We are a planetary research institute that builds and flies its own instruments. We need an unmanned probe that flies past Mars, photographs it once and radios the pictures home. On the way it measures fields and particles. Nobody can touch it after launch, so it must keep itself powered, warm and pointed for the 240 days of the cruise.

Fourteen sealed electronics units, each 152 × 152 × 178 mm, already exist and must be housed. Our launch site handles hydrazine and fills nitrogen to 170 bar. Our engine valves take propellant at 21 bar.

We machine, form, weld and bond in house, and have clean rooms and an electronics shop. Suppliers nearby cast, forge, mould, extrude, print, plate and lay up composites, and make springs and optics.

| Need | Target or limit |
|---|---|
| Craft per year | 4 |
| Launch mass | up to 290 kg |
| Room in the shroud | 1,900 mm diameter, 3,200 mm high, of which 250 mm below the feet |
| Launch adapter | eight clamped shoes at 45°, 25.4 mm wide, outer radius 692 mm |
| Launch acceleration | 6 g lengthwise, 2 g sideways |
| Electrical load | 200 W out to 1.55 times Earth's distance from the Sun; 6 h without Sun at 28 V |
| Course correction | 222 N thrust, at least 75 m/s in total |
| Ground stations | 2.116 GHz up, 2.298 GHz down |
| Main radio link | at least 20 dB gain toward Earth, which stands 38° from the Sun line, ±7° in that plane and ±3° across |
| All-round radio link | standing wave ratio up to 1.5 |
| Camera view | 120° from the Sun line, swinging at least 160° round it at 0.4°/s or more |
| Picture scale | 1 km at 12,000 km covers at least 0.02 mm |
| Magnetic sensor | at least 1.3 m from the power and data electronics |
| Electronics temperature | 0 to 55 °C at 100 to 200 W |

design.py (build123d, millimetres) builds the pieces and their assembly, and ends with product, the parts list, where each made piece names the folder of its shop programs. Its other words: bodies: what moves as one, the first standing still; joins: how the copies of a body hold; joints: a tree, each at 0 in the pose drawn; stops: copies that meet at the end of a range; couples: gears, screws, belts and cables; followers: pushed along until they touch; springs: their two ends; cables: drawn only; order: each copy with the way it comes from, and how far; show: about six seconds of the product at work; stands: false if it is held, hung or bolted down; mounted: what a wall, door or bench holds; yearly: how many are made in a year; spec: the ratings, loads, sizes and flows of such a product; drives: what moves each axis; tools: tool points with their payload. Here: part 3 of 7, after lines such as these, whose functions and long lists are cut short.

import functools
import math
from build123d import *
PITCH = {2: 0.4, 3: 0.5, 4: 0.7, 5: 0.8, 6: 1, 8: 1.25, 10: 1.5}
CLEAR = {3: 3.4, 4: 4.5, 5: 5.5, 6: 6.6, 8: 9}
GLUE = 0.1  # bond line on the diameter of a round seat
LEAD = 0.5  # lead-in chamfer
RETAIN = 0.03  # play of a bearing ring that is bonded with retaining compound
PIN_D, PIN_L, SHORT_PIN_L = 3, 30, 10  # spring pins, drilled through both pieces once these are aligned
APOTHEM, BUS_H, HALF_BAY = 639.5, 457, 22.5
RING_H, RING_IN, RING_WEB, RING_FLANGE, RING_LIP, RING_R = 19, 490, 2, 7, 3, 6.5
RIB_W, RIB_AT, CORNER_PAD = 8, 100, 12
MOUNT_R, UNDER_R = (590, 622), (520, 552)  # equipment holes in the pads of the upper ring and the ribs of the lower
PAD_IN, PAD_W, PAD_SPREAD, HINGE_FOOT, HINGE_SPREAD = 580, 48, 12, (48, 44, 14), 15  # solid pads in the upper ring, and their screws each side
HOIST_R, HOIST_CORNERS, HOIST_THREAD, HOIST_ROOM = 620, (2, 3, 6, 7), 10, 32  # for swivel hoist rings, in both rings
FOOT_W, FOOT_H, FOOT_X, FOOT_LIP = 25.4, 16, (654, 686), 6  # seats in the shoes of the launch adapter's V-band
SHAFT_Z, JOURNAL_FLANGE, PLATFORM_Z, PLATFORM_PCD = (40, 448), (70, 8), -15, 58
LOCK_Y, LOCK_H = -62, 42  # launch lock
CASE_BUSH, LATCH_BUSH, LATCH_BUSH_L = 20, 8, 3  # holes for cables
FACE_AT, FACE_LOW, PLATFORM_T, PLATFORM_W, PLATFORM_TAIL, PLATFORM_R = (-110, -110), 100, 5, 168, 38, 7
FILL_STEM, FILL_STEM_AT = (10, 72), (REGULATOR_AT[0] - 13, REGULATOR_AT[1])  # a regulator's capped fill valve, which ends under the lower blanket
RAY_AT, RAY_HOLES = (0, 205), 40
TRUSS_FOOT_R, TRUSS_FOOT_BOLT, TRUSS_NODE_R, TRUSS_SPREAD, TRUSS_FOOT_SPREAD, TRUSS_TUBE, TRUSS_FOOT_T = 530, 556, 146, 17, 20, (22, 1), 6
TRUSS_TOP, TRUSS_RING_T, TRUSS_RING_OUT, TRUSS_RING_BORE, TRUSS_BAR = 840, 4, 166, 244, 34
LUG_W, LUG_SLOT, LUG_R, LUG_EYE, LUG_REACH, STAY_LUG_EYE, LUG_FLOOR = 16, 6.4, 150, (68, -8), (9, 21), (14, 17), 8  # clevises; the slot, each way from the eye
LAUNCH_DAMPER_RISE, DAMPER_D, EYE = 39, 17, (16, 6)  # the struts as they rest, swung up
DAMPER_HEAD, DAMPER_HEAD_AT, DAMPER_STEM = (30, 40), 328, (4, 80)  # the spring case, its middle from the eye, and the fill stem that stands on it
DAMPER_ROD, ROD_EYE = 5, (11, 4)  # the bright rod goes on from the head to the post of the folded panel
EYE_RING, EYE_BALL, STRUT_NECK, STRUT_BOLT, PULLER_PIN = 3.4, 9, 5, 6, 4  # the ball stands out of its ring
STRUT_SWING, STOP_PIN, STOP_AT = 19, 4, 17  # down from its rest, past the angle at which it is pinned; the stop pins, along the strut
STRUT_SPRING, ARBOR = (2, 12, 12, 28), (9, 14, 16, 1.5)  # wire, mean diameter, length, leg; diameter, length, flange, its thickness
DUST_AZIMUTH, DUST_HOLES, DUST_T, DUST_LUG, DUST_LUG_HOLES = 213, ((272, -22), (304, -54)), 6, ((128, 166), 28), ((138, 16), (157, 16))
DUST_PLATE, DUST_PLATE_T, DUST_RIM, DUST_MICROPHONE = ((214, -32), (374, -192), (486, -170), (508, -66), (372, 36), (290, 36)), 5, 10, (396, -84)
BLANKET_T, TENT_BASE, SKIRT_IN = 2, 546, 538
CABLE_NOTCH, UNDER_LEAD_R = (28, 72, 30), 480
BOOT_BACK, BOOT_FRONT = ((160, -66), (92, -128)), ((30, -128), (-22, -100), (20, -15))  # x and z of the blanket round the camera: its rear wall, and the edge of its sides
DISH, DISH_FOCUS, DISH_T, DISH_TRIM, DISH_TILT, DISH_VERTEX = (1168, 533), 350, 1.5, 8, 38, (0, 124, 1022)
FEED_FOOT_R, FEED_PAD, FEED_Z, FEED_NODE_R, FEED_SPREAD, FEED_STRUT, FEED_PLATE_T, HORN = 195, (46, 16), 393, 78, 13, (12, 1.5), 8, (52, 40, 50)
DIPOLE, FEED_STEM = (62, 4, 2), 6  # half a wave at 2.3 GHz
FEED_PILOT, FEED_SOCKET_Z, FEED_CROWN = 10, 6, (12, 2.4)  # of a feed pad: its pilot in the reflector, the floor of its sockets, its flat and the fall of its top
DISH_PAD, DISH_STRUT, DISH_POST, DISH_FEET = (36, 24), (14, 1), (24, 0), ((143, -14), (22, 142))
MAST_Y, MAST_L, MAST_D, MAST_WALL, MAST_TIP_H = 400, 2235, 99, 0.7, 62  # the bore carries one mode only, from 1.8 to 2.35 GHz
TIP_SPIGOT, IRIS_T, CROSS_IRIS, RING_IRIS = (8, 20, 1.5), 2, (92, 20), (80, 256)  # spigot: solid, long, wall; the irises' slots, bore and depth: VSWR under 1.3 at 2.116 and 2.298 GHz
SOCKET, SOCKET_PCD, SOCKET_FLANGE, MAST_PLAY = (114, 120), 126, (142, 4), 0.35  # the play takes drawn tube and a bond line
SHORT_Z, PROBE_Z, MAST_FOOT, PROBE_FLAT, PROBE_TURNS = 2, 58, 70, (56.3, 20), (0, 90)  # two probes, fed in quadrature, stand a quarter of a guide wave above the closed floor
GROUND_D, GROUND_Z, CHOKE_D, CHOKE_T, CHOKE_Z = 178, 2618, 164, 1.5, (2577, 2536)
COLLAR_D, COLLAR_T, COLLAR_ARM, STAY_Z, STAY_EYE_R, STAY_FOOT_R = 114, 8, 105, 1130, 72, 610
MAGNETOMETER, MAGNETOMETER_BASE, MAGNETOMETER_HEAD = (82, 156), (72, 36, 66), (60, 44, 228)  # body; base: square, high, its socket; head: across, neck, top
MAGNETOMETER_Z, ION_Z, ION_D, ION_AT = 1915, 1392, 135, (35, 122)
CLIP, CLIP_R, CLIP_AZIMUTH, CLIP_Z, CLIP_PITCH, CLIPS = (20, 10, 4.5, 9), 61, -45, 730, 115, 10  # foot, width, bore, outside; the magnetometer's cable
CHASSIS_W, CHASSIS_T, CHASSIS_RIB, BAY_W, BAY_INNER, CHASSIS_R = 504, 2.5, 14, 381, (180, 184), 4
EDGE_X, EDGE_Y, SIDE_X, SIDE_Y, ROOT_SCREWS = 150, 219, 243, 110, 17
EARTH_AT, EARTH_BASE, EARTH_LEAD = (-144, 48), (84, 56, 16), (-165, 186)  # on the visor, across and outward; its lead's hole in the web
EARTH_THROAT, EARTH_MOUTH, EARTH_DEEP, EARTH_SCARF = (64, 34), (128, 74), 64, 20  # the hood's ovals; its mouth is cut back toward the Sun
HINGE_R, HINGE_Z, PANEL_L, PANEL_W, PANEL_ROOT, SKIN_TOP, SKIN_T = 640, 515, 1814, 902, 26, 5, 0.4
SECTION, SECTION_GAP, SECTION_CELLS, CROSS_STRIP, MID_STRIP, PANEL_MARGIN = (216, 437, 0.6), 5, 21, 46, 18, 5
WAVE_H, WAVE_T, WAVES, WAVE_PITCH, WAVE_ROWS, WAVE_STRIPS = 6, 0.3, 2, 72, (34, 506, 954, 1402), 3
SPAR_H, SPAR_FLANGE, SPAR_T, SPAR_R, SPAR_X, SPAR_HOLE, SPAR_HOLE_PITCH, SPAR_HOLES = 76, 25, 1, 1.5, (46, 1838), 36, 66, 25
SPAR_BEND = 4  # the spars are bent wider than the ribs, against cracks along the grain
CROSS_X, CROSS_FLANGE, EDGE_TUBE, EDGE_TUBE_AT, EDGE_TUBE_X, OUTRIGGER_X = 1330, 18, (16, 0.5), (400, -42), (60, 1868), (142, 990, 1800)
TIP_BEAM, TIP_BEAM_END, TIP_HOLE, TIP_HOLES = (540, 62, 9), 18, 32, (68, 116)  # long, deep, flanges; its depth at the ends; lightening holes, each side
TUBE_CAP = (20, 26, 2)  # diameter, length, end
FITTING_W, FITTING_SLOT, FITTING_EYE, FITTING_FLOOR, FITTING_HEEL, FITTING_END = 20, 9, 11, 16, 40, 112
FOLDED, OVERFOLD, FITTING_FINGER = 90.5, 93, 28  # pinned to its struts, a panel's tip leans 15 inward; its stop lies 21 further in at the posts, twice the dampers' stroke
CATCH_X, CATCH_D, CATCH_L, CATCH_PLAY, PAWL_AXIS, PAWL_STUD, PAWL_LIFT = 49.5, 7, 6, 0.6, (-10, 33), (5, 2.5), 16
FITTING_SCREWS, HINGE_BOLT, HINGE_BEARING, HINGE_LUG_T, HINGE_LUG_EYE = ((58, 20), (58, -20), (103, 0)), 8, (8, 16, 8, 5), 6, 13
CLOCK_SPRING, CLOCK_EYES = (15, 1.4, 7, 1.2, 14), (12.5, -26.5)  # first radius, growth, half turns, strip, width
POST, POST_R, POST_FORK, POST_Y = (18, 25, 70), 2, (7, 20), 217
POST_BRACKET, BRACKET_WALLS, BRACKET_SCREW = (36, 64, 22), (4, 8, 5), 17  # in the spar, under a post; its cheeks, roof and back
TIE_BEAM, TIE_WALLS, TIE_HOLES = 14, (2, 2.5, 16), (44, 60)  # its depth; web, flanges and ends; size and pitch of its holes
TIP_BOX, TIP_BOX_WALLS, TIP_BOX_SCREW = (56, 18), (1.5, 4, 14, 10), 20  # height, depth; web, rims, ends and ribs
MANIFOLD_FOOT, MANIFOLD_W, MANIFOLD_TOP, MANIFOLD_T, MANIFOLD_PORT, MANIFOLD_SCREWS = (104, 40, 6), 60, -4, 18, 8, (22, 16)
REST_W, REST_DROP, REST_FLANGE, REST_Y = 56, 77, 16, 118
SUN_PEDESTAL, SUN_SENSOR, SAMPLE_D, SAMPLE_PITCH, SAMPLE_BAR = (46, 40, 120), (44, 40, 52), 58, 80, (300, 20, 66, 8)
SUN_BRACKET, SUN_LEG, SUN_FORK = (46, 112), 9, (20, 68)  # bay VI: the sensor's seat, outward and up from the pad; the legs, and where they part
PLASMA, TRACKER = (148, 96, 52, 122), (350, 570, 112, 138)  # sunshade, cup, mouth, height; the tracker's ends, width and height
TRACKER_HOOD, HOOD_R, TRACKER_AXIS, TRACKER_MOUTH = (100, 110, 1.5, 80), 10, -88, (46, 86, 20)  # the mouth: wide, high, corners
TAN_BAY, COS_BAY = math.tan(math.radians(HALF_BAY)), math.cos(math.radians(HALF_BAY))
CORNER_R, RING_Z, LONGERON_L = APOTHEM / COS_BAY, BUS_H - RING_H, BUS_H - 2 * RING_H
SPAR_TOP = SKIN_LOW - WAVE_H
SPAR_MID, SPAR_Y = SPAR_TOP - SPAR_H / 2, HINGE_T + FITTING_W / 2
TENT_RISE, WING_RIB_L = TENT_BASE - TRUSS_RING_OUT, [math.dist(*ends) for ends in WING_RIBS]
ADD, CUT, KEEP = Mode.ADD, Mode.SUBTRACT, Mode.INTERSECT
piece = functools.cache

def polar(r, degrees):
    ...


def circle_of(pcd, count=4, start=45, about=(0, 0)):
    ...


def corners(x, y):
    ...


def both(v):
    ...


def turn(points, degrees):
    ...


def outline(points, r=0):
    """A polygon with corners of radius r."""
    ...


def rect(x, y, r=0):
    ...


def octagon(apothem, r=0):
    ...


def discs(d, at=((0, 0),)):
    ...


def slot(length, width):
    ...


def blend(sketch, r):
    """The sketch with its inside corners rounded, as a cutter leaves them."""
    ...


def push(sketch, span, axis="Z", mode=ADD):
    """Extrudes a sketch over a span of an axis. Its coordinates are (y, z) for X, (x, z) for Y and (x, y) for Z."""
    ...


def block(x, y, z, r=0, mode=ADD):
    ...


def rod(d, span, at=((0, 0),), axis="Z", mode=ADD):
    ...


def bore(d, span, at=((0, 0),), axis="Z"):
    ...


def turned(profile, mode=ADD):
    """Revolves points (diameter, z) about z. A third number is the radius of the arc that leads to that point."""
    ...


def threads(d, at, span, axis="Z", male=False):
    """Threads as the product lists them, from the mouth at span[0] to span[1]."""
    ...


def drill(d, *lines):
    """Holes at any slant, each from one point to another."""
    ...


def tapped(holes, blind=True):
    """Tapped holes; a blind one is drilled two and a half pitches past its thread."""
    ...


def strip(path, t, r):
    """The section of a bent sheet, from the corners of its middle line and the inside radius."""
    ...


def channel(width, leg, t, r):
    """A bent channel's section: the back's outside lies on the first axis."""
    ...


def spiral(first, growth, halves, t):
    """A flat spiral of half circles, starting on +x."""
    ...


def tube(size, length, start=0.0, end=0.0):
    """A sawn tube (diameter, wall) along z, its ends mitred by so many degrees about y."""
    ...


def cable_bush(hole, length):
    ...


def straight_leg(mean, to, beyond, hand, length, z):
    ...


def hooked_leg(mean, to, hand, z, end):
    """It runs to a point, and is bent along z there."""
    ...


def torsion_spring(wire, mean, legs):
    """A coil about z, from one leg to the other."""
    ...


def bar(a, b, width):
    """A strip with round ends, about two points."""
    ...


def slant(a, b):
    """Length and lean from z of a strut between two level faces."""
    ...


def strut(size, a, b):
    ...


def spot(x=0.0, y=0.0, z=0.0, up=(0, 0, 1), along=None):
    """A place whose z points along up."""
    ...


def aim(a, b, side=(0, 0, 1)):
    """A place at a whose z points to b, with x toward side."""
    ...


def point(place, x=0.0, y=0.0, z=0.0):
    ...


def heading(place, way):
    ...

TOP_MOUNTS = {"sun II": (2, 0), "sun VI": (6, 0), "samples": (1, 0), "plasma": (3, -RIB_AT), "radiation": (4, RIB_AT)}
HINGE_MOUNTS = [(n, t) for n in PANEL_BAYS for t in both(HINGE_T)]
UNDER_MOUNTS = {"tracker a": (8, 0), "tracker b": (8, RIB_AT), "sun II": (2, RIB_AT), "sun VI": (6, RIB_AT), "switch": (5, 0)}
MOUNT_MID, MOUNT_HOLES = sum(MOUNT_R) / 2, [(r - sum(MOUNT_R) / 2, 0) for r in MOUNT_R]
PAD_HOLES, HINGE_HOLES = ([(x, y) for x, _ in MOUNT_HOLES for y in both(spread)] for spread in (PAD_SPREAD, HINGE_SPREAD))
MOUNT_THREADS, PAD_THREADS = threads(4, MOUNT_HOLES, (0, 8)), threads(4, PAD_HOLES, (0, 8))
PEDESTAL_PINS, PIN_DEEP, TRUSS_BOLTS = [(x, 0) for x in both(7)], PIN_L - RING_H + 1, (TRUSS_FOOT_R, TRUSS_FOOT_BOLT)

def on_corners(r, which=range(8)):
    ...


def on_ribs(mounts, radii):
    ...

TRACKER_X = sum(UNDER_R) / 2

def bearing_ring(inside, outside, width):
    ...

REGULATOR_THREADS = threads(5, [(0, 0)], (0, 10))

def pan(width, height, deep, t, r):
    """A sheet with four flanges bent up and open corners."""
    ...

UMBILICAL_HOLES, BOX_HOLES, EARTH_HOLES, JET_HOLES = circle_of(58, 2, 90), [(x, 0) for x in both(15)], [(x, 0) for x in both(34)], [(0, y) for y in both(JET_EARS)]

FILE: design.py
@piece
def make_umbilical_socket():
    with BuildPart() as part:
        turned([(0, -24), (41, -24), (41, 0), (68, 0), (68, 3), (46, 3), (46, 20), (40, 20), (40, 8), (0, 8)])
        bore(CLEAR[3], (0, 3), UMBILICAL_HOLES)
    return part.part


BOX_THREADS, EARTH_THREADS = (threads(4, holes, (0, 8)) for holes in (BOX_HOLES, EARTH_HOLES))


def earth_hood(axis, wall, start, mode):
    """An oval cone from the throat on."""
    with BuildPart(mode=Mode.PRIVATE) as cone:
        for along in (start, 1.3):
            with BuildSketch(Plane(axis).offset(along * EARTH_DEEP)):
                Ellipse(*((a + along * (b - a)) / 2 - wall for a, b in zip(EARTH_THROAT, EARTH_MOUTH)))
        loft()
        split(bisect_by=Plane(axis * Pos(0, 0, EARTH_DEEP + wall) * Rot(-EARTH_SCARF, 0, 0)), keep=Keep.BOTTOM)
    add(cone.part, mode=mode)


@piece
def make_earth_detector():
    """z toward the Sun, -y outward. It looks where the dish does, past the corner of panel III; its hood is so deep that the Sun reaches only the outer edge of the floor."""
    x, y, high = EARTH_BASE
    axis = Pos(0, 0, high - 4) * Rot(DISH_TILT, 0, 0)
    with BuildPart() as part:
        block(both(x / 2), both(y / 2), (0, high), 6)
        earth_hood(axis, 0, 0, ADD)
        earth_hood(axis, 1.5, 0.05, CUT)
        tapped(EARTH_THREADS)
    return part.part


@piece
def make_arming_box():
    with BuildPart() as part:
        block(both(34), both(22), (0, 44), 4)
        bore(26, (38, 44))
        tapped(BOX_THREADS)
    return part.part


# ---------------------------------------------------------------- top truss
TRUSS_LOW = TRUSS_TOP - TRUSS_RING_T
UPPER_STOP, LOWER_STOP = (turn([(STOP_AT, s * (STRUT_NECK + STOP_PIN) / 2)], LAUNCH_DAMPER_RISE - down)[0] for s, down in ((1, 0), (-1, STRUT_SWING)))  # from the eye


def truss_ends(side):
    """A tube's ends, in the frame of its foot's corner."""
    return (TRUSS_FOOT_R, side * TRUSS_FOOT_SPREAD, BUS_H + TRUSS_FOOT_T), (*turn([(TRUSS_NODE_R, -side * TRUSS_SPREAD)], 45 * side)[0], TRUSS_LOW)


@piece
def make_truss_tube():
    return strut(TRUSS_TUBE, *truss_ends(1))


@piece
def make_truss_foot():
    """One screw stands between the two tubes, in the line of their pull"""
    back, half = TRUSS_FOOT_R - TRUSS_FOOT_BOLT - 22, TRUSS_FOOT_SPREAD + 19
    with BuildPart() as part:
        push(outline([(back, -half), (-6, -half), (10, -8), (10, 8), (-6, half), (back, half)], 4), (0, TRUSS_FOOT_T))
        bore(CLEAR[5], (0, TRUSS_FOOT_T), [(r - TRUSS_FOOT_BOLT, 0) for r in TRUSS_BOLTS])
    return part.part


@piece
def make_truss_ring():
    with BuildPart() as part:
        with BuildSketch() as window:
            Circle(TRUSS_RING_BORE / 2)
            with Locations((0, POST_FOOT.Y)):
                Rectangle(TRUSS_RING_BORE, TRUSS_BAR, mode=CUT)
            fillet(window.vertices(), 6)
        push(octagon(TRUSS_RING_OUT), (0, TRUSS_RING_T))
        push(window.sketch, (0, TRUSS_RING_T), mode=CUT)
    return part.part


@piece
def make_truss_lug():
    """A clevis that reaches over a corner of the ring. A launch strut swings between the two pins across its slot, and its cheeks guide the strut's neck."""
    (x, y), (back, ahead), edge = LUG_EYE, LUG_REACH, TRUSS_RING_OUT / COS_BAY - LUG_R
    side = [(-16, 0), (edge - 3, 0), (edge, 2.5), (edge + 7, 2.5), (x - 6, y - 9), (x + 8, y - 9), (x + ahead, y - 4), (x + ahead, y + 9), (x + 13, y + 20), (x - 14, y + 26), (edge - 4, 18), (-16, 6)]
    with BuildPart() as part:
        push(blend(outline(side), 5.5), both(LUG_W / 2))
        block((x - back, x + ahead), both(2 * ahead), both(LUG_SLOT / 2), mode=CUT)
        bore(STRUT_BOLT, both(LUG_W), [LUG_EYE])
        bore(STOP_PIN, both(LUG_W), [(x + u, y + v) for u, v in (UPPER_STOP, LOWER_STOP)])
    return part.part


@piece
def make_stay_lug():
    """The clevis of the mast's short damper."""
    x, y = STAY_LUG_EYE
    with BuildPart() as part:
        push(outline([(-12, 0), (12, 0), (x + 10, y - 6), (x + 10, y + 9), (x - 8, y + 9), (-12, 6)], 2), both(LUG_W / 2))
        block((-12, x + 10), (LUG_FLOOR, y + 9), both(LUG_SLOT / 2), mode=CUT)
        bore(STRUT_BOLT, both(LUG_W), [STAY_LUG_EYE])
    return part.part


@piece
def make_spring_arbor():
    d, length, flange, t = ARBOR
    with BuildPart() as part:
        turned([(STRUT_BOLT + 0.2, 0), (d - 2 * LEAD, 0), (d, LEAD), (d, length - t), (flange, length - t), (flange, length), (STRUT_BOLT + 0.2, length)])
    return part.part


def strut_spring_legs():
    """One lies on the lower stop pin, and the other's hook under the strut's neck."""
    wire, mean, length, leg = STRUT_SPRING
    hook = turn([(leg, -(STRUT_NECK + wire) / 2)], LAUNCH_DAMPER_RISE)[0]
    near, far = ((LUG_W + ARBOR[1] - ARBOR[3]) / 2 + z for z in both((length - wire) / 2))
    return straight_leg(mean, LOWER_STOP, (STOP_PIN + wire) / 2, 1, STOP_AT + 3, far), hooked_leg(mean, hook, -1, near, -STRUT_NECK)


@piece
def make_strut_spring():
    """About the eye, in the lug's directions."""
    return torsion_spring(*STRUT_SPRING[:2], strut_spring_legs())


@piece
def make_dust_lug():
    """x from the roll axis, y from the top of the truss, as on the bracket."""
    with BuildPart() as part:
        block(DUST_LUG[0], (0, DUST_LUG[1]), both(DUST_T / 2), 2)
        bore(5, both(DUST_T / 2), DUST_LUG_HOLES)
    return part.part


@piece
def make_dust_bracket():
    with BuildPart() as part:
        push(outline([(130, 0), (182, 0), (262, -72), (312, -72), (322, -58), (250, 14), (190, 34), (130, 28)], 4), both(DUST_T / 2))
        bore(CLEAR[5], both(DUST_T / 2), DUST_LUG_HOLES)
        bore(4, both(DUST_T / 2), DUST_HOLES)
    return part.part


@piece
def make_dust_detector():
    """An impact plate, sunk in its frame. The microphone and its amplifier sit on the back, toward +z."""
    x, y = DUST_MICROPHONE
    with BuildPart() as part:
        push(plate := outline(DUST_PLATE, 12), (-DUST_PLATE_T, 0))
        with BuildSketch() as field:
            add(plate)
            offset(amount=-DUST_RIM)
            add(bar(*DUST_HOLES, 2 * DUST_RIM), mode=CUT)
        push(field.sketch, (-DUST_PLATE_T, 2 - DUST_PLATE_T), mode=CUT)
        rod(18, (-DUST_PLATE_T, 0), [DUST_MICROPHONE])
        rod(34, (0, 16), [DUST_MICROPHONE])
        push(Pos(x - 24, y - 44) * Rot(0, 0, -45) * rect(both(34), both(18), 3), (0, 22))
        bore(CLEAR[4], (-DUST_PLATE_T, 0), DUST_HOLES)
    return part.part


def ball_eye(x, neck):
    """A damper's eye on the x axis, with its neck over a span."""
    rod(EYE[0], both(EYE_RING / 2), [(x, 0)])
    rod(EYE_BALL, both(EYE[1] / 2), [(x, 0)])
    rod(STRUT_NECK, neck, axis="X")
    bore(STRUT_BOLT, both(EYE[1]), [(x, 0)])


def damper(length):
    """A viscous strut along x, from the ball eye at the origin to the other."""
    with BuildPart() as part:
        rod(DAMPER_D - 4, (34, length - 34), axis="X")
        rod(DAMPER_D, (34, 0.4 * length), axis="X")
        ball_eye(0, (EYE_BALL / 2 + 1, 34))
        ball_eye(length, (length - 34, length - EYE_BALL / 2 - 1))
    return part.part


HEAD_SPAN = [DAMPER_HEAD_AT + x for x in both(DAMPER_HEAD[1] / 2)]


@piece
def make_launch_damper():
    """The cylinder of a launch strut, along x from its eye."""
    with BuildPart() as part:
        rod(DAMPER_D, (34, HEAD_SPAN[0]), axis="X")
        rod(DAMPER_D + 4, (34, 60), axis="X")
        ball_eye(0, (EYE_BALL / 2 + 1, 34))
    return part.part


@piece
def make_launch_damper_head():
    """Holds the springs that centre the rod. Its fill stem points to the Sun as the strut rests."""
    (d, _), (low, high), (stem, length) = DAMPER_HEAD, HEAD_SPAN, DAMPER_STEM
    with BuildPart() as part:
        rod(d, (low, high), axis="X")
        chamfer(part.edges().filter_by(GeomType.CIRCLE), 5)
        with Locations(spot(DAMPER_HEAD_AT, 0, 0, (*polar(1, 90 - LAUNCH_DAMPER_RISE), 0))):
            Cylinder(stem / 2, length, align=(Align.CENTER, Align.CENTER, Align.MIN))
            Cylinder(1.5 * stem, d, align=(Align.CENTER, Align.CENTER, Align.MIN))
        bore(DAMPER_ROD, (high - 12, high), axis="X")
    return part.part


@piece
def make_launch_damper_rod():
    """Its eye lies on the pin puller's pin when the panel is folded."""
    (d, wide), end = ROD_EYE, LAUNCH_STRUT.length
    with BuildPart() as part:
        rod(DAMPER_ROD, (HEAD_SPAN[1] - 12, end - PULLER_PIN), axis="X")
        rod(d, both(wide / 2), [(end, 0)])
        bore(PULLER_PIN + 0.2, both(wide), [(end, 0)])
    return part.part


# ---------------------------------------------------------------- blankets
def gore():
    """x along its foot, y up the slope of 45 degrees."""
    high = TENT_RISE * math.sqrt(2)
    push(outline([(-TENT_BASE * TAN_BAY, 0), (TENT_BASE * TAN_BAY, 0), (TRUSS_RING_OUT * TAN_BAY, high), (-TRUSS_RING_OUT * TAN_BAY, high)]), (0, BLANKET_T))
    block(CABLE_NOTCH[:2], (-10, CABLE_NOTCH[2]), (0, BLANKET_T), 8, CUT)


@piece
def make_blanket_gore():
    with BuildPart() as part:
        gore()
    return part.part


@piece
def make_mast_gore():
    up, r = (TENT_BASE - MAST_Y) * math.sqrt(2) + BLANKET_T / 2, SOCKET[0] / 2 + 1
    with BuildPart() as part:
        gore()
        with BuildSketch():
            with Locations((0, up)):
                Ellipse(r, r * math.sqrt(2) + BLANKET_T)
            with Locations((r + 6, up)):
                Circle(14)
        extrude(amount=BLANKET_T, mode=CUT)
    return part.part


@piece
def make_blanket_skirt():
    with BuildPart() as part:
        with BuildSketch():
            add(octagon(APOTHEM + CHASSIS_T))
            add(octagon(SKIRT_IN), mode=CUT)
            for mounts, half in ((HINGE_MOUNTS, HINGE_FOOT[1] / 2 + 1), (TOP_MOUNTS.values(), SUN_PEDESTAL[1] / 2 + 1)):
                for n, t in mounts:
                    add(rect((MOUNT_MID - 26, MOUNT_MID + 26), (t - half, t + half), 1), rotation=-45 * n, mode=CUT)
            add(discs(52, on_corners(STAY_FOOT_R, [0])), mode=CUT)
            add(discs(HOIST_ROOM, on_corners(HOIST_R, HOIST_CORNERS)), mode=CUT)
        extrude(amount=BLANKET_T)
    return part.part


@piece
def make_blanket_cap():
    with BuildPart() as part:
        rod(TRUSS_RING_BORE + 8, (0, BLANKET_T))
        bore(DISH_POST[0] + 10, (0, BLANKET_T), [(0, POST_FOOT.Y)])
        bore(16, (0, BLANKET_T), [(0, 60)])
    return part.part


@piece
def make_lower_blanket():
    with BuildPart() as part:
        with BuildSketch():
            add(octagon(APOTHEM))
            with PolarLocations(0, 8, HALF_BAY):
                add(rect((FOOT_X[0] - 2, CORNER_R + 2), both(FOOT_W / 2 + 1)), mode=CUT)
            for n, t in UNDER_MOUNTS.values():
                add(rect((UNDER_R[0] - 10, UNDER_R[1] + 10), (t - 17, t + 17), 1), rotation=-45 * n, mode=CUT)
            add(discs(8, on_ribs(UNDER_MOUNTS.values(), [UNDER_LEAD_R])), mode=CUT)
            Circle(8 - LOCK_Y, mode=CUT)
            add(discs(52, [RAY_AT]), mode=CUT)
            add(discs(FILL_STEM[0] + 4, [FILL_STEM_AT, *turn([FILL_STEM_AT], 180)]), mode=CUT)
            add(discs(HOIST_ROOM, on_corners(HOIST_R, HOIST_CORNERS)), mode=CUT)
        extrude(amount=BLANKET_T)
    return part.part


@piece
def make_camera_blanket_side():
    """Taped to the cheek's rear bar; its x and y are the craft's x and z."""
    with BuildPart() as part:
        push(outline([(BOOT_BACK[0][0], PLATFORM_Z), *BOOT_BACK, *BOOT_FRONT], 8), (0, BLANKET_T))
    return part.part


@piece
def make_camera_blanket_back():
    with BuildPart() as part:
        block((6, math.dist(*BOOT_BACK) - 6), both(PLATFORM_W / 2), (0, BLANKET_T))
    return part.part


# ---------------------------------------------------------------- high-gain antenna; z is its axis, from the vertex
DISH_AT = Pos(*DISH_VERTEX) * Rot(DISH_TILT, 0, 0)
FEED_FEET = (270, 30, 150)
FOOT_SLOPE = math.degrees(math.atan(FEED_FOOT_R / (2 * DISH_FOCUS)))


def on_dish(azimuth, behind=0.0):
    """The point of the reflector's face under a feed foot, or so far behind it, and the normal there."""
    normal = Vector(*polar(-polar(1, FOOT_SLOPE)[1], azimuth), polar(1, FOOT_SLOPE)[0])
    return Vector(*polar(FEED_FOOT_R, azimuth), FEED_FOOT_R**2 / (4 * DISH_FOCUS)) - normal * behind, normal


def dish_back(azimuth):
    """The same point on the back, and the normal, in the craft's frame."""
    at, normal = on_dish(azimuth, DISH_T)
    return point(DISH_AT, *at), heading(DISH_AT, normal)


def pad_at(azimuth):
    """On the reflector's face, with z along the normal and x outward."""
    at, normal = on_dish(azimuth)
    return aim(at, at + normal, (*polar(1, azimuth), 0))


def feed_ends(azimuth, side):
    """A strut's axis, from the floor of its socket in a pad to the underside of the feed plate."""
    return point(pad_at(azimuth), 0, side * FEED_SPREAD, FEED_SOCKET_Z), Vector(*turn([(FEED_NODE_R, -side * FEED_SPREAD)], azimuth + 60 * side)[0], FEED_Z)


FEED_STRUT_L = round(slant(*feed_ends(30, 1))[0]) + FEED_PLATE_T + 4


def dish_strut_ends(k, side=1):
    at, normal = dish_back(30)
    top = at - normal * DISH_PAD[1] + Vector(normal.X, normal.Y, 0).normalized() * (9 if k == 0 else -9)
    return Vector(side * DISH_FEET[k][0], DISH_FEET[k][1], TRUSS_TOP), Vector(side * top.X, top.Y, top.Z)


POST_TOP, POST_NORMAL = dish_back(270)
POST_FOOT = Vector(0, POST_TOP.Y, TRUSS_TOP)
POST_MITRE, PAD_MITRE = (dish_back(a)[1].get_angle(Vector(0, 0, 1)) for a in (270, 30))


def dish_line(r):
    return r, r * r / (4 * DISH_FOCUS)


def dish_shell():
    radii = [k * (DISH[0] / 2 + DISH_TRIM) / 16 for k in range(17)]
    face = [dish_line(r) for r in radii]
    back = [(x + DISH_T * math.sin(a), z - DISH_T * math.cos(a)) for x, z in face for a in [math.atan(x / (2 * DISH_FOCUS))]]
    edge = (2 * DISH_FOCUS, radii[-1])
    with BuildPart() as part:
        with BuildSketch(Plane.XZ):
            with BuildLine():
                Spline(*face, tangents=[(1, 0), edge])
                Spline(*back, tangents=[(1, 0), edge])
                Line(face[0], back[0])
                Line(face[-1], back[-1])
            make_face()
        revolve(axis=Axis.Z)
    return part.part


@piece
def make_reflector():
    """A paraboloid, trimmed to an ellipse."""
    with BuildPart() as part:
        add(dish_shell())
        with BuildSketch(Plane.XY.offset(-2 * DISH_T)):
            Ellipse(DISH[0] / 2, DISH[1] / 2)
        extrude(amount=DISH_FOCUS, mode=KEEP)
        drill(FEED_PILOT, *[[on_dish(azimuth, behind)[0] for behind in both(2 * DISH_T)] for azimuth in FEED_FEET])
    return part.part


@piece
def make_feed_pad():
    """Turned to the curve of the reflector, which its screw clamps on to the truss."""
    (d, high), pilot, curve = FEED_PAD, FEED_PILOT - GLUE, 2 * DISH_FOCUS
    sag = lambda across: across**2 / (8 * curve)
    with BuildPart() as part:
        turned([(CLEAR[5], 0.3 - DISH_T), (pilot, 0.3 - DISH_T), (pilot, sag(pilot)), (d, sag(d), -curve), (d, high - FEED_CROWN[1]), (FEED_CROWN[0], high), (CLEAR[5], high)])
        for s in (1, -1):
            floor, top = (point(pad_at(0).inverse(), *end) for end in feed_ends(0, s))
            drill(FEED_STRUT[0] + GLUE, (floor, top))
    return part.part


@piece
def make_feed_strut():
    return tube(FEED_STRUT, FEED_STRUT_L)


@piece
def make_feed_plate():
    with BuildPart() as part:
        push(outline([p for a in FEED_FEET for p in turn([(FEED_NODE_R + 12, y) for y in both(FEED_SPREAD + 11)], a + 60)], 5), (0, FEED_PLATE_T))
        bore(HORN[0] + 2 * GLUE, (0, FEED_PLATE_T))
        for foot, node in (feed_ends(azimuth, s) for azimuth in FEED_FEET for s in (1, -1)):
            drill(FEED_STRUT[0] + GLUE, [node + (node - foot) * k - Vector(0, 0, FEED_Z) for k in both(0.1)])
    return part.part


@piece
def make_feed_horn():
    d, front, back = HORN
    with BuildPart() as part:
        turned([(d - 4, -front), (d - 2 * LEAD, -front), (d, LEAD - front), (d, 0), (d + 8, 0), (d + 8, 3), (d, 3), (d, back - 12), (20, back), (FEED_STEM, back), (FEED_STEM, back - 16), (d - 4, back - 16)])
    return part.part


@piece
def make_feed_dipoles():
    """Crossed at the focus; the stem sits in the back of the horn. z as on the horn."""
    length, wide, t = DIPOLE
    focus = DISH_FOCUS - FEED_Z - FEED_PLATE_T
    with BuildPart() as part:
        rod(FEED_STEM - GLUE, (focus, HORN[2]))
        block(both(length / 2), both(wide / 2), (focus - t, focus))
        block(both(wide / 2), both(length / 2), (focus - t, focus))
    return part.part


@piece
def make_dish_pad():
    d, length = DISH_PAD
    with BuildPart() as part:
        add(tube((d, 0), length, PAD_MITRE, 0))
        tapped(threads(5, [(0, 0)], (length, length - 14)))
    return part.part


@piece
def make_dish_post():
    length, (cos, sin) = POST_TOP.Z - TRUSS_TOP, polar(14, POST_MITRE)
    with BuildPart() as part:
        add(tube(DISH_POST, length, 0, POST_MITRE))
        tapped([{"d": 5, "pitch": PITCH[5], "from": (0, 0, length), "to": (-sin, 0, length - cos)}])
    return part.part


@piece
def make_front_dish_strut():
    return strut(DISH_STRUT, *dish_strut_ends(0))


@piece
def make_rear_dish_strut():
    return strut(DISH_STRUT, *dish_strut_ends(1))


# ---------------------------------------------------------------- low-gain antenna
MAST_FIT, MAST_BORE, MAST_TUBE_L = MAST_D + MAST_PLAY, MAST_D - 2 * MAST_WALL, MAST_L - MAST_FOOT - MAST_TIP_H
STAY_FOOT = Vector(*polar(STAY_FOOT_R, HALF_BAY), BUS_H)
STAY_AZIMUTHS = (math.degrees(math.atan2(STAY_FOOT.Y - MAST_Y, STAY_FOOT.X)), -90)
STAY_FOOT_EYE = (-15, 22)
STAY_SPANS = ((math.dist((0, MAST_Y), tuple(STAY_FOOT)[:2]) + STAY_FOOT_EYE[0] - STAY_EYE_R, BUS_H + STAY_FOOT_EYE[1] - STAY_Z),
              (MAST_Y - LUG_R - STAY_LUG_EYE[0] - STAY_EYE_R, TRUSS_TOP + STAY_LUG_EYE[1] - STAY_Z))


@piece
def make_mast_socket():
    """The closed foot of the waveguide; its pilot sits in the upper ring."""
    (flange, t), pilot, (flat, wide) = SOCKET_FLANGE, MAST_D - 6 - GLUE, PROBE_FLAT
    with BuildPart() as part:
        turned([(0, -2), (pilot - 2 * LEAD, -2), (pilot, LEAD - 2), (pilot, 0), (flange, 0), (flange, t), (SOCKET[0], t), SOCKET, (MAST_FIT + 2 * LEAD, SOCKET[1]), (MAST_FIT, SOCKET[1] - LEAD),
                (MAST_FIT, MAST_FOOT), (MAST_BORE, MAST_FOOT), (MAST_BORE, SHORT_Z), (0, SHORT_Z)])
        bore(CLEAR[4], (0, t), circle_of(SOCKET_PCD))
        for angle in PROBE_TURNS:
            push(Rot(0, 0, angle) * rect(both(flat), (-flange, -flat)), (PROBE_Z - wide / 2, PROBE_Z + wide / 2), mode=CUT)
            drill(8, [(*p, PROBE_Z) for p in turn([(0, -flange), (0, 0)], angle)])
    return part.part


@piece
def make_probe_launcher():
    """A coaxial socket whose centre pin stands a quarter wave into the guide."""
    wall = PROBE_FLAT[0] - MAST_BORE / 2
    with BuildPart() as part:
        turned([(0, -wall - 30), (3, -wall - 30), (3, -wall), (8, -wall), (8, 0), (11, 0), (11, 20), (0, 20)])
        push(outline(circle_of(16, 6, 0)), (0, 5))
    return part.part


@piece
def make_mast():
    return tube((MAST_D, MAST_WALL), MAST_TUBE_L)

def cross(length, width, r=8.5):
    return outline([p for k in range(4) for p in turn([(length / 2, -width / 2), (length / 2, width / 2), (width / 2, width / 2)], 90 * k)], r)


@piece
def make_mast_tip():
    (solid, length, wall), fit = TIP_SPIGOT, MAST_BORE - MAST_PLAY
    with BuildPart() as part:
        rod(fit, (-length, 0))
        bore(fit - 2 * wall, (-length, -solid))
        rod(MAST_D, (0, 3))
        push(cross(MAST_D - 6, 28), (3, MAST_TIP_H))
        push(cross(MAST_D - 12, 22), (-solid, MAST_TIP_H), mode=CUT)
    return part.part


@piece
def make_cross_iris():
    """With the ring iris further down, it cancels what the step to the mouth reflects. All joints of the guide are bonded with silver-filled epoxy."""
    with BuildPart() as part:
        rod(MAST_BORE - MAST_PLAY, (0, IRIS_T))
        push(cross(*CROSS_IRIS), (0, IRIS_T), mode=CUT)
    return part.part


@piece
def make_ring_iris():
    return bearing_ring(RING_IRIS[0], MAST_BORE - MAST_PLAY, IRIS_T)


@piece
def make_ground_plane():
    with BuildPart() as part:
        turned([(MAST_FIT, -8), (MAST_D + 6, -8), (MAST_D + 6, 0), (GROUND_D, 0), (GROUND_D, 3), (MAST_FIT, 3)])
    return part.part


@piece
def make_choke_ring():
    return bearing_ring(MAST_FIT, CHOKE_D, CHOKE_T)


@piece
def make_instrument_collar():
    with BuildPart() as part:
        with BuildSketch() as plan:
            Circle(COLLAR_D / 2)
            add(rect((0, COLLAR_ARM + 22), both(22), 12))
        push(blend(plan.sketch, RING_R), (0, COLLAR_T))
        bore(MAST_FIT, (0, COLLAR_T))
        bore(CLEAR[5], (0, COLLAR_T), [(COLLAR_ARM, 0)])
    return part.part


@piece
def make_stay_collar():
    with BuildPart() as part:
        with BuildSketch() as plan:
            Circle(COLLAR_D / 2)
            for azimuth in STAY_AZIMUTHS:
                add(rect((0, STAY_EYE_R + COLLAR_T), both(LUG_W / 2)), rotation=azimuth)
        push(blend(plan.sketch, 4.5), both(COLLAR_T))
        bore(MAST_FIT, both(COLLAR_T))
        for azimuth in STAY_AZIMUTHS:
            push(Rot(0, 0, azimuth) * Pos(STAY_EYE_R, 0) * slot(EYE[0] + 10, LUG_SLOT), both(COLLAR_T), mode=CUT)
            drill(STRUT_BOLT, [(*p, 0) for p in turn([(STAY_EYE_R, y) for y in both(LUG_W / 2)], azimuth)])
    return part.part


@piece
def make_stay_foot():
    (x, z), r = STAY_FOOT_EYE, EYE[0] / 2
    with BuildPart() as part:
        push(outline([(x - r, 0), (r, 0), (r, 5), (x + r, 5), (x + r, z + r), (x - r, z + r)]), both(LUG_W / 2), "Y")
        block((x - r, x + r), both(LUG_SLOT / 2), (z - r - 2, z + r), mode=CUT)
        bore(CLEAR[5], (0, 5))
        bore(STRUT_BOLT, both(LUG_W), [STAY_FOOT_EYE], "Y")
    return part.part


@piece
def make_cable_clip():
    """About the mast's axis."""
    foot, wide, hole, outside = CLIP
    with BuildPart() as part:
        block((0, MAST_D / 2 + 2), both(foot / 2), both(wide / 2))
        block((0, CLIP_R), both(outside / 2), both(wide / 2))
        rod(outside, both(wide / 2), [(CLIP_R, 0)])
        bore(MAST_D + GLUE, both(wide / 2))
        bore(hole, both(wide / 2), [(CLIP_R, 0)])
        block((CLIP_R, CLIP_R + outside), both(hole / 3), both(wide / 2), mode=CUT)
    return part.part


@piece
def make_long_mast_damper():
    return damper(math.hypot(*STAY_SPANS[0]))


@piece
def make_short_mast_damper():
    return damper(math.hypot(*STAY_SPANS[1]))


MAGNETOMETER_THREADS = threads(5, [(0, 0)], (0, 10))


@piece
def make_magnetometer():
    """The lamp in the square base, the helium cell and its coils in the barrel, and the detector in the head."""
    (d, length), (square, base, socket), (head, neck, top) = MAGNETOMETER, MAGNETOMETER_BASE, MAGNETOMETER_HEAD
    seat = length + COLLAR_T + 2
    with BuildPart() as part:
        block(both(square / 2), both(square / 2), (0, base), 6)
        rod(26, (0, socket - 12), [(0, base / 2)], "Y")
        rod(14, (0, socket), [(0, base / 2)], "Y")
        turned([(0, base), (d - 18, base), (d - 18, base + 6), (d, base + 26), (d, length - 34), (head + 4, length - 6), (head, length - 6), (head, seat), (neck, seat), (neck, seat + 10),
                (head, seat + 14), (head, top - 6), (head - 12, top), (0, top)])
        tapped(MAGNETOMETER_THREADS)
    return part.part


@piece
def make_steady_collar():
    """Holds the magnetometer to the mast, under its head."""
    head = MAGNETOMETER_HEAD[0]
    with BuildPart() as part:
        with BuildSketch() as plan:
            Circle(COLLAR_D / 2)
            add(rect((0, COLLAR_ARM), both(18)))
            add(discs(head + 10, [(COLLAR_ARM, 0)]))
        push(blend(plan.sketch, RING_R), (0, COLLAR_T))
        bore(MAST_FIT, (0, COLLAR_T))
        bore(head + GLUE, (0, COLLAR_T), [(COLLAR_ARM, 0)])
    return part.part


@piece
def make_ion_chamber():
    x, y = ION_AT
    with BuildPart() as part:
        block((-20, x + 24), (-70, 40), (0, 48), 6)
        rod(36, (40, y), [(x, 24)], "Y")
        with Locations((x, y, 24)):
            Sphere(ION_D / 2)
        push(outline([(-70, 0), (-70, 48), (-140, 66)]), (0, x + 16), "X")  # Geiger tube in its shade
        tapped(REGULATOR_THREADS)
    return part.part


# ---------------------------------------------------------------- instruments on the rings; x is outward
SENSOR_HOLES, SENSOR_PINS = [(x, 0) for x in both(16)], corners(17, 13)[::2]
SUN_SEATS = {"sun II": ("Sensor pedestal", 0, SUN_PEDESTAL[2]), "sun VI": ("Sensor bracket", *SUN_BRACKET)}


@piece
def make_sensor_pedestal():
    x, y, high = SUN_PEDESTAL
    with BuildPart() as part:
        block(both(x / 2), both(y / 2), (0, high))
        for s in (1, -1):
            push(rect(both(x / 2 - 3), (14, high - 14), RING_R), (s * 1.5, s * y / 2), "Y", CUT)
        tapped(PAD_THREADS + threads(4, SENSOR_HOLES, (high, high - 8)))
        bore(PIN_D, (0, PIN_DEEP), PEDESTAL_PINS)
        bore(PIN_D, (high - SHORT_PIN_L + 2, high), SENSOR_PINS)
    return part.part


@piece
def make_sensor_bracket():
    """Holds the second Sun sensor out over the edge of bay VI, clear of the mast's shadow, on three branching legs."""
    (half, wide), (seat, high), (x, z) = (v / 2 for v in SUN_PEDESTAL[:2]), SUN_BRACKET, SUN_FORK
    edge, foot, roof, lift = seat + half, 14, high - 12, BLANKET_T
    with BuildPart() as part:
        push(blend(outline([(-half, 0), (half - 2 * lift, 0), (half, 2 * lift), (edge, 2 * lift), (edge, high), (seat - half, high), (seat - half, roof), (-half, foot)]), 4.5), both(wide), "Y")
        for window in ([(SUN_LEG - half, foot), (edge - SUN_LEG - 8, foot), (x - 2, z - 4)], [(x + 2, z + 6), (edge - SUN_LEG, foot + 4), (edge - SUN_LEG, roof), (seat - half + SUN_LEG, roof)]):
            push(outline(window, 5.5), both(wide), "Y", CUT)
        tapped(PAD_THREADS + threads(4, [(seat + u, v) for u, v in SENSOR_HOLES], (high, high - 8)))
        bore(PIN_D, (0, PIN_DEEP), PEDESTAL_PINS)
        bore(PIN_D, (high - SHORT_PIN_L + 2, high), [(seat + u, v) for u, v in SENSOR_PINS])
    return part.part


@piece
def make_sun_sensor():
    """Two cells look at the Sun past a shadow blade, and six look sideways."""
    x, y, high = SUN_SENSOR
    with BuildPart() as part:
        block(both(x / 2), both(y / 2), (0, 4), 3)
        block(both(11), both(y / 2), (4, 28), 2)
        rod(16, (28, high - 10), eyes := [(0, v) for v in both(11)])
        block(both(11), both(1), (28, high))
        rod(12, both(y / 2 + 8), [(0, 18)], "Y")
        rod(10, both(x / 2 - 10), [(v, 18) for v in both(11)], "X")
        bore(11, (high - 16, high), eyes)
        bore(CLEAR[4], (0, 4), SENSOR_HOLES)
        bore(PIN_D, (0, 4), SENSOR_PINS)
    return part.part


SAMPLE_X, SAMPLE_POST = -8, 36


@piece
def make_sample_bar():
    length, width, high, t = SAMPLE_BAR
    with BuildPart() as part:
        block(both(23), both(SAMPLE_POST / 2), (0, high - t))
        block(both(23), both(length / 2 - 16), (high - t, high), 4)
        tapped(PAD_THREADS)
        bore(8 + GLUE, (high - t, high), [(SAMPLE_X, (k - 1.5) * SAMPLE_PITCH) for k in range(4)])
    return part.part


@piece
def make_sample_disc():
    """One of the four surfaces of the absorptivity standard."""
    with BuildPart() as part:
        turned([(0, -7), (7, -7), (8, -6.5), (8, 0), (24, 0), (SAMPLE_D, 14), (SAMPLE_D, 20), (0, 20)])
    return part.part


@piece
def make_plasma_probe():
    """A cup with grids behind a white sunshade, on its electronics case; aimed 10 degrees off the Sun."""
    head, cup, mouth, high = PLASMA
    with BuildPart(mode=Mode.PRIVATE) as sensor:
        turned([(0, -46), (cup - 16, -46), (cup, -38), (cup, -22), (cup + 10, -22), (cup + 10, -17), (cup, -17), (cup, -4), (head, -4), (head, 3), (head - 8, 6), (mouth + 16, 8), (mouth, 2), (mouth, -30), (0, -30)])
        with BuildSketch(Plane.XY.offset(-6)):
            with GridLocations(mouth / 4, 0, 3, 1):
                Rectangle(1, mouth + 4)
            with GridLocations(0, mouth / 4, 1, 3):
                Rectangle(mouth + 4, 1)
        extrude(amount=1)
        rod(6, (0, 9), circle_of(cup + 16, 8))
    with BuildPart() as part:
        block(both(23), both(18), (0, 30), 4)
        block((-32, 23), both(30), (30, high - 34), 5)
        for z in range(40, high - 40, 12):
            block((23, 26), both(24), (z, z + 3))
        add(Pos(-60, 6, high) * Rot(0, -10, 0) * sensor.part)
        tapped(PAD_THREADS)
    return part.part


@piece
def make_radiation_detector():
    with BuildPart() as part:
        block(both(23), both(18), (0, 24), 4)
        block((-50, 46), (-50, 70), (24, 116), 6)
        for y, angle in ((-24, 70), (10, 70), (44, 135)):  # counter tubes, by their angle from the Sun
            with Locations(Pos(46, y, 84) * Rot(0, angle, 0)):
                Cylinder(12, 56)
        tapped(PAD_THREADS)
    return part.part


TRACKER_THREADS = threads(4, [(x, y) for x, _ in MOUNT_HOLES for y in both(RIB_AT / 2)], (0, -8))


@piece
def make_canopus_tracker():
    near, far, wide, high = TRACKER
    with BuildPart() as part:
        for y in both(RIB_AT / 2):
            block(both(24), (y - 15, y + 15), (-14, 0), 3)
        push(rect(both(wide / 2), (-high - 6, -6), 8), (near - TRACKER_X, far - TRACKER_X), "X")
        bore(60, (far - TRACKER_X - 12, far - TRACKER_X), [(0, TRACKER_AXIS)], "X")
        tapped(TRACKER_THREADS)
        bore(PIN_D, (-PIN_DEEP, 0), [(0, y) for y in both(RIB_AT / 2)])
    return part.part


@piece
def make_tracker_hood():
    wide, high, wall, length = TRACKER_HOOD
    with BuildPart() as part:
        block(both(wide / 2), both(high / 2), (0, length), HOOD_R)
        block(both(wide / 2 - wall), both(high / 2 - wall), (0, length), HOOD_R - wall, CUT)
    return part.part


@piece
def make_tracker_baffle():
    """Closes the hood but for the tracker's field, which is narrow in roll and tall toward the Sun."""
    (wide, high, t, _), (x, y, r) = TRACKER_HOOD, TRACKER_MOUTH
    with BuildPart() as part:
        block(both(wide / 2), both(high / 2), (0, t), HOOD_R)
        block(both(x / 2), both(y / 2), (0, t), r, CUT)
    return part.part


@piece
def make_ring_sensor():
    with BuildPart() as part:
        block(both(24), both(15), (0, 34), 3)
        rod(14, (34, 42))
        tapped(MOUNT_THREADS)
    return part.part


# ---------------------------------------------------------------- solar panels
SECTION_X = [PANEL_ROOT + PANEL_MARGIN + k * (SECTION[0] + SECTION_GAP) + (CROSS_STRIP - SECTION_GAP) * (k > 1) for k in range(8)]
STRIP_X = SECTION_X[2] - CROSS_STRIP / 2
HARNESS_HOLE, SQUIB_LEAD = (168, 24), (STRIP_X - 14, 186)  # in the cross members and the tip beam; in the skin
TIE_SCREWS, TIP_SCREWS = [(0, y) for y in both(BRACKET_SCREW)], [(SPAR_X[1] - TIP_BOX[1] / 2, y) for y in both(TIP_BOX_SCREW)]
BRACKET_HOLES = [(x, y + SPAR_T - SPAR_H / 2) for x, y in TIE_SCREWS]
POST_PIN = Vector(STRIP_X, POST_Y, SPAR_TOP + POST[2] - POST_FORK[1] / 2)
FOLDED_PANEL, LUG_AT = Pos(HINGE_R, 0, HINGE_Z) * Rot(0, -FOLDED, 0), Vector(*polar(LUG_R, HALF_BAY), TRUSS_TOP)
LUG_SPLAY = math.degrees(math.atan2(POST_Y - LUG_AT.Y, point(FOLDED_PANEL, *POST_PIN).X - LUG_AT.X))  # so that the pinned strut lies in the lug's slot
LAUNCH_EYE = LUG_AT + Vector(*polar(LUG_EYE[0], LUG_SPLAY), LUG_EYE[1])
LAUNCH_STRUT = point(FOLDED_PANEL.inverse(), *LAUNCH_EYE) - POST_PIN  # seen from the folded panel
POST_TURN = math.degrees(math.atan(LAUNCH_STRUT.Y / LAUNCH_STRUT.X))  # so that the strut lies in the post's fork
ROD_TURN = heading(FOLDED_PANEL, (*polar(1, POST_TURN + 90), 0)).get_angle(Vector(*polar(1, LUG_SPLAY + 90)))  # and its eye too
STRUT_PINNED = LAUNCH_DAMPER_RISE - math.degrees(math.asin((point(FOLDED_PANEL, *POST_PIN).Z - LAUNCH_EYE.Z) / LAUNCH_STRUT.length))


@piece
def make_panel_skin():
    with BuildPart() as part:
        block((0, PANEL_L), both(PANEL_W / 2), (0, SKIN_T))
        bore(round(math.hypot(*POST[:2])), (0, SKIN_T), [(STRIP_X - PANEL_ROOT, y) for y in both(POST_Y)])
        bore(LATCH_BUSH, (0, SKIN_T), [(SQUIB_LEAD[0] - PANEL_ROOT, y) for y in both(SQUIB_LEAD[1])])
    return part.part


@piece
def make_cell_section():
    """21 rows of 21 glass-covered cells."""
    length, width, t = SECTION
    step = width / SECTION_CELLS
    with BuildPart() as part:
        block((0, length), (0, width), (0, t))
        with BuildSketch(Plane.XY.offset(t / 2)):
            with Locations(*[(length / 2, k * step) for k in range(1, SECTION_CELLS)]):
                Rectangle(length, 1)
        extrude(amount=t, mode=CUT)
    return part.part


@piece
def make_corrugation():
    top, low, flat = WAVE_H - WAVE_T / 2, WAVE_T / 2, WAVE_PITCH / 4 - WAVE_H / 2
    line = [(0, top)]
    for k in range(WAVES):
        x = k * WAVE_PITCH
        line += [(x + flat, top), (x + flat + WAVE_H, low), (x + WAVE_PITCH - flat - WAVE_H, low), (x + WAVE_PITCH - flat, top)]
    with BuildPart() as part:
        push(strip([*line, (WAVES * WAVE_PITCH, top)], WAVE_T, 0.6), both(PANEL_W / 2 - 2), "Y")
    return part.part


@piece
def make_spar():
    """x as on the panel, y across its web, flanges toward +z."""
    with BuildPart() as part:
        push(channel(SPAR_H, SPAR_FLANGE, SPAR_T, SPAR_BEND), SPAR_X, "X")
        centres = [SPAR_X[1] - 70 - k * SPAR_HOLE_PITCH for k in range(SPAR_HOLES)]
        bore(SPAR_HOLE, (0, SPAR_T), [(x, 0) for x in centres if all(abs(x - c) > SPAR_HOLE - 6 for c in (STRIP_X, CROSS_X - CROSS_FLANGE / 2))])
        bore(CLEAR[4], (0, SPAR_T), [*FITTING_SCREWS, *TIP_SCREWS])
        bore(CLEAR[5], (0, SPAR_T), [(STRIP_X, y) for _, y in TIE_SCREWS])
        bore(CLEAR[6], both(SPAR_H), [(STRIP_X, POST_Y - SPAR_Y)], "Y")  # for the post's screw, and for its key
    return part.part


MANIFOLD_HOLES, TIP_WINDOWS = corners(*MANIFOLD_SCREWS), [(x, 0) for hole in TIP_HOLES for x in both(hole)]


@piece
def make_cross_member():
    with BuildPart() as part:
        pan(2 * SPAR_Y, SPAR_H, CROSS_FLANGE, SPAR_T, SPAR_R)
        bore(HARNESS_HOLE[1], (0, SPAR_T), [(x, 0) for x in both(HARNESS_HOLE[0])])
    return part.part


@piece
def make_tip_box():
    """The tip beam's web is bonded over its pockets. The closed box carries jets, actuator and vane to the spars."""
    (high, deep), (web, rim, end, rib) = TIP_BOX, TIP_BOX_WALLS
    inner, outer = (MANIFOLD_SCREWS[0] + x for x in both(rib / 2))
    with BuildPart() as part:
        block(both(SPAR_Y), both(high / 2), (0, deep))
        for x in ((end - SPAR_Y, -outer), both(inner), (outer, SPAR_Y - end)):
            block(x, both(high / 2 - rim), (web, deep), RING_R, CUT)
        bore(HARNESS_HOLE[1], (0, web), [(x, 0) for x in both(HARNESS_HOLE[0])])
        bore(TIP_HOLE, (0, web), TIP_WINDOWS)
        bore(CLEAR[4], (0, deep), MANIFOLD_HOLES)
        for s in (1, -1):
            tapped(threads(4, [(y, deep / 2) for _, y in TIP_SCREWS], (s * SPAR_Y, s * (SPAR_Y - 10.5)), "X"))
    return part.part


@piece
def make_vane_rest():
    """Bonded back to back on a cross member; a folded wing lies against its lower flange."""
    with BuildPart() as part:
        pan(REST_W, SPAR_H + REST_DROP, REST_FLANGE, SPAR_T, SPAR_R)
    return part.part


@piece
def make_tip_beam():
    """It ends a little past the spars, tapered from below."""
    (length, deep, flange), relief = TIP_BEAM, 2 * (SPAR_T + SPAR_R)
    with BuildPart() as part:
        push(channel(deep, flange, SPAR_T, SPAR_R), both(length / 2), "X")
        for s in (1, -1):
            block(both(MANIFOLD_W / 2 + 2), (s * deep, s * (deep / 2 - relief)), (0, flange), 2, CUT)  # the manifold passes the flanges
            push(outline([(s * x, y) for x, y in ((SPAR_Y + 4, -deep), (SPAR_Y + 4, relief - deep / 2), (length / 2, deep / 2 - TIP_BEAM_END), (length / 2, -deep))]), (0, flange), mode=CUT)
        bore(HARNESS_HOLE[1], (0, SPAR_T), [(x, 0) for x in both(HARNESS_HOLE[0])])
        bore(TIP_HOLE, (0, SPAR_T), TIP_WINDOWS)
        bore(CLEAR[4], (0, SPAR_T), MANIFOLD_HOLES)
    return part.part


@piece
def make_harness_bush():
    return cable_bush(HARNESS_HOLE[1], 2 * SPAR_T)


@piece
def make_outrigger():
    """Hangs from a valley of the corrugation: y outward, z = 0 on its flange."""
    near, far, low = SPAR_Y + SPAR_FLANGE + 2, EDGE_TUBE_AT[0] + 16, EDGE_TUBE_AT[1] - SPAR_TOP
    with BuildPart() as part:
        push(strip([(-10, -SPAR_T / 2), (10, -SPAR_T / 2), (10, low - 16)], SPAR_T, SPAR_R), (near, far), "Y")
        push(outline([(near, -14), (far - 40, low - 16), (near, low - 16)]), (0, 20), "X", CUT)
        bore(EDGE_TUBE[0] + 2 * GLUE, (0, 20), [(EDGE_TUBE_AT[0], low)], "X")
    return part.part


@piece
def make_edge_tube():
    return tube(EDGE_TUBE, EDGE_TUBE_X[1] - EDGE_TUBE_X[0])


@piece
def make_tube_cap():
    """z = 0 on the tube's end."""
    d, length, end = TUBE_CAP
    with BuildPart() as part:
        turned([(0, 0), (EDGE_TUBE[0] + GLUE, 0), (EDGE_TUBE[0] + GLUE, end - length), (d, end - length), (d, end - 1), (d - 2, end), (0, end)])
    return part.part


@piece
def make_damper_post():
    """Takes the launch damper's eye on the pin puller's pin."""
    x, y, high = POST
    with BuildPart() as part:
        block(both(x / 2), both(y / 2), (0, high), POST_R)
        block(both(x), both(POST_FORK[0] / 2), (high - POST_FORK[1], high), mode=CUT)
        bore(PULLER_PIN, (-y, 0), [(0, high - POST_FORK[1] / 2)], "Y")
        bore(8, (0, y), [(0, high - POST_FORK[1] / 2)], "Y")
        tapped(threads(6, [(0, 0)], (0, 13)))
    return part.part


@piece
def make_post_bracket():
    """Takes a post's load past the spar's thin flange into its web and the tie beam. y = 0 under the flange, z = 0 on the web."""
    (wide, high, deep), (cheek, roof, back) = POST_BRACKET, BRACKET_WALLS
    with BuildPart() as part:
        block(both(wide / 2), (-high, 0), (0, deep))
        block(both(wide / 2 - cheek), (-2 * high, -roof), (back, deep), 4.5, CUT)
        block(both(wide / 2), (-SPAR_BEND, 0), (0, SPAR_BEND), mode=CUT)  # clears the spar's bend
        bore(CLEAR[6], (-roof, 0), [(0, POST_Y - SPAR_Y - SPAR_T)], "Y")
        bore(CLEAR[5], (0, back), BRACKET_HOLES)
    return part.part


@piece
def make_tie_beam():
    """Joins the spars at the posts, so that the pulls of the two launch struts across the panel cancel."""
    (web, flange, end), (d, pitch) = TIE_WALLS, TIE_HOLES
    with BuildPart() as part:
        block(both(SPAR_Y), both(SPAR_H / 2), (0, TIE_BEAM))
        block(both(SPAR_Y - end), both(SPAR_H / 2 - flange), (web, TIE_BEAM), RING_R, CUT)
        bore(d, (0, web), [(k * pitch, 0) for k in range(-2, 3)])
        bore(HARNESS_HOLE[1], (0, web), [(x, 0) for x in both(HARNESS_HOLE[0])])
        for s in (1, -1):
            tapped(threads(5, [(y, TIE_BEAM / 2) for _, y in TIE_SCREWS], (s * SPAR_Y, s * (SPAR_Y - 11)), "X"))
    return part.part


@piece
def make_pin_puller():
    with BuildPart() as part:
        turned([(0, -8), (8, -8), (8, 0), (14, 0), (14, 24), (10, 24), (10, 30), (0, 30)])
    return part.part


@piece
def make_hinge_fitting():
    """The clevis at a spar's root; the hinge is the y axis. Its heel meets the cruise damper, whose pawl drops into the slot there."""
    low, top = BUS_H / 2 + EDGE_Y - HINGE_Z - 8, SPAR_TOP - 6
    with BuildPart() as part:
        with BuildSketch() as side:
            Circle(FITTING_EYE)
            add(outline([(-4, -6), (FITTING_HEEL, low + 17), (FITTING_HEEL, low), (66, low), (FITTING_END, SPAR_MID - 12), (FITTING_END, top), (PANEL_ROOT - 4, top), (PANEL_ROOT - 4, FITTING_FINGER), (12, FITTING_FINGER), (0, 8)]))
        push(blend(side.sketch, 3.5), both(FITTING_W / 2), "Y")
        block((-FITTING_EYE, FITTING_FLOOR), both(FITTING_SLOT / 2), (low, FITTING_FINGER), mode=CUT)
        push(outline([(68, -16), (98, -16), (90, -48), (68, -60)], 4.5), both(FITTING_W / 2), "Y", CUT)
        bore(HINGE_BOLT, both(FITTING_W), axis="Y")
        bore(4, both(FITTING_W), [(CLOCK_EYES[0], 0)], "Y")
        push(Pos(CATCH_X, low + 8 + CATCH_L / 2) * Rot(0, 0, 90) * slot(CATCH_D + CATCH_L, CATCH_D), both(FITTING_W), "Y", CUT)
        bore(4, both(FITTING_W), [(x, SPAR_MID + y) for x, y in FITTING_SCREWS], "Y")
    return part.part


@piece
def make_hinge_lug():
    """The horn on its top meets the fitting's finger only past the end of the launch dampers' stroke, when a panel is folded by hand."""
    (length, wide, t), low, x = HINGE_FOOT, BUS_H - HINGE_Z, MOUNT_MID - HINGE_R
    horn = turn([(FITTING_FLOOR, 3), (FITTING_FLOOR, FITTING_FINGER + 4)], OVERFOLD)
    with BuildPart() as part:
        with BuildSketch() as side:
            Circle(HINGE_LUG_EYE)
            add(outline([(x - length / 2, low), (x + length / 2, low), (x + length / 2, low + t), polar(HINGE_LUG_EYE, -28), polar(HINGE_LUG_EYE, 65), *horn, (x - length / 2, low + t)]))
        push(blend(side.sketch, 5.5), both(HINGE_LUG_T / 2), "Y")
        block((x - length / 2, x + length / 2), both(wide / 2), (low, low + t))
        rod(10, both(FITTING_W / 2), [(CLOCK_EYES[1], 0)], "Y")
        bore(HINGE_BEARING[1] + RETAIN, both(FITTING_W), axis="Y")
        bore(4, both(FITTING_W), [(CLOCK_EYES[1], 0)], "Y")
        bore(5, (low, low + t), [(x + u, v) for u, v in HINGE_HOLES])
        bore(PIN_D, (low, low + PIN_DEEP), [(x, 0)])
    return part.part


@piece
def make_hinge_bearing_race():
    with BuildPart() as part:
        rod(HINGE_BEARING[1], both(HINGE_BEARING[3] / 2))
        Sphere(6.52, mode=CUT)
    return part.part


@piece
def make_hinge_bearing_ball():
    with BuildPart() as part:
        Sphere(6.5)
        rod(HINGE_BEARING[1], both(HINGE_BEARING[2] / 2), mode=KEEP)
        bore(HINGE_BEARING[0], both(HINGE_BEARING[2]))
    return part.part


@piece
def make_clock_spring():
    first, growth, halves, t, width = CLOCK_SPRING
    eyes = [(x, 0) for x in CLOCK_EYES]
    with BuildPart() as part:
        push(spiral(first, growth, halves, t), (0, width))
        rod(7.6, (0, width), eyes)
        bore(4.2, (0, width), eyes)
    return part.part


HEEL_Z = HINGE_R + FITTING_HEEL - APOTHEM - CHASSIS_T  # from the bay's face to the heel of the open panel
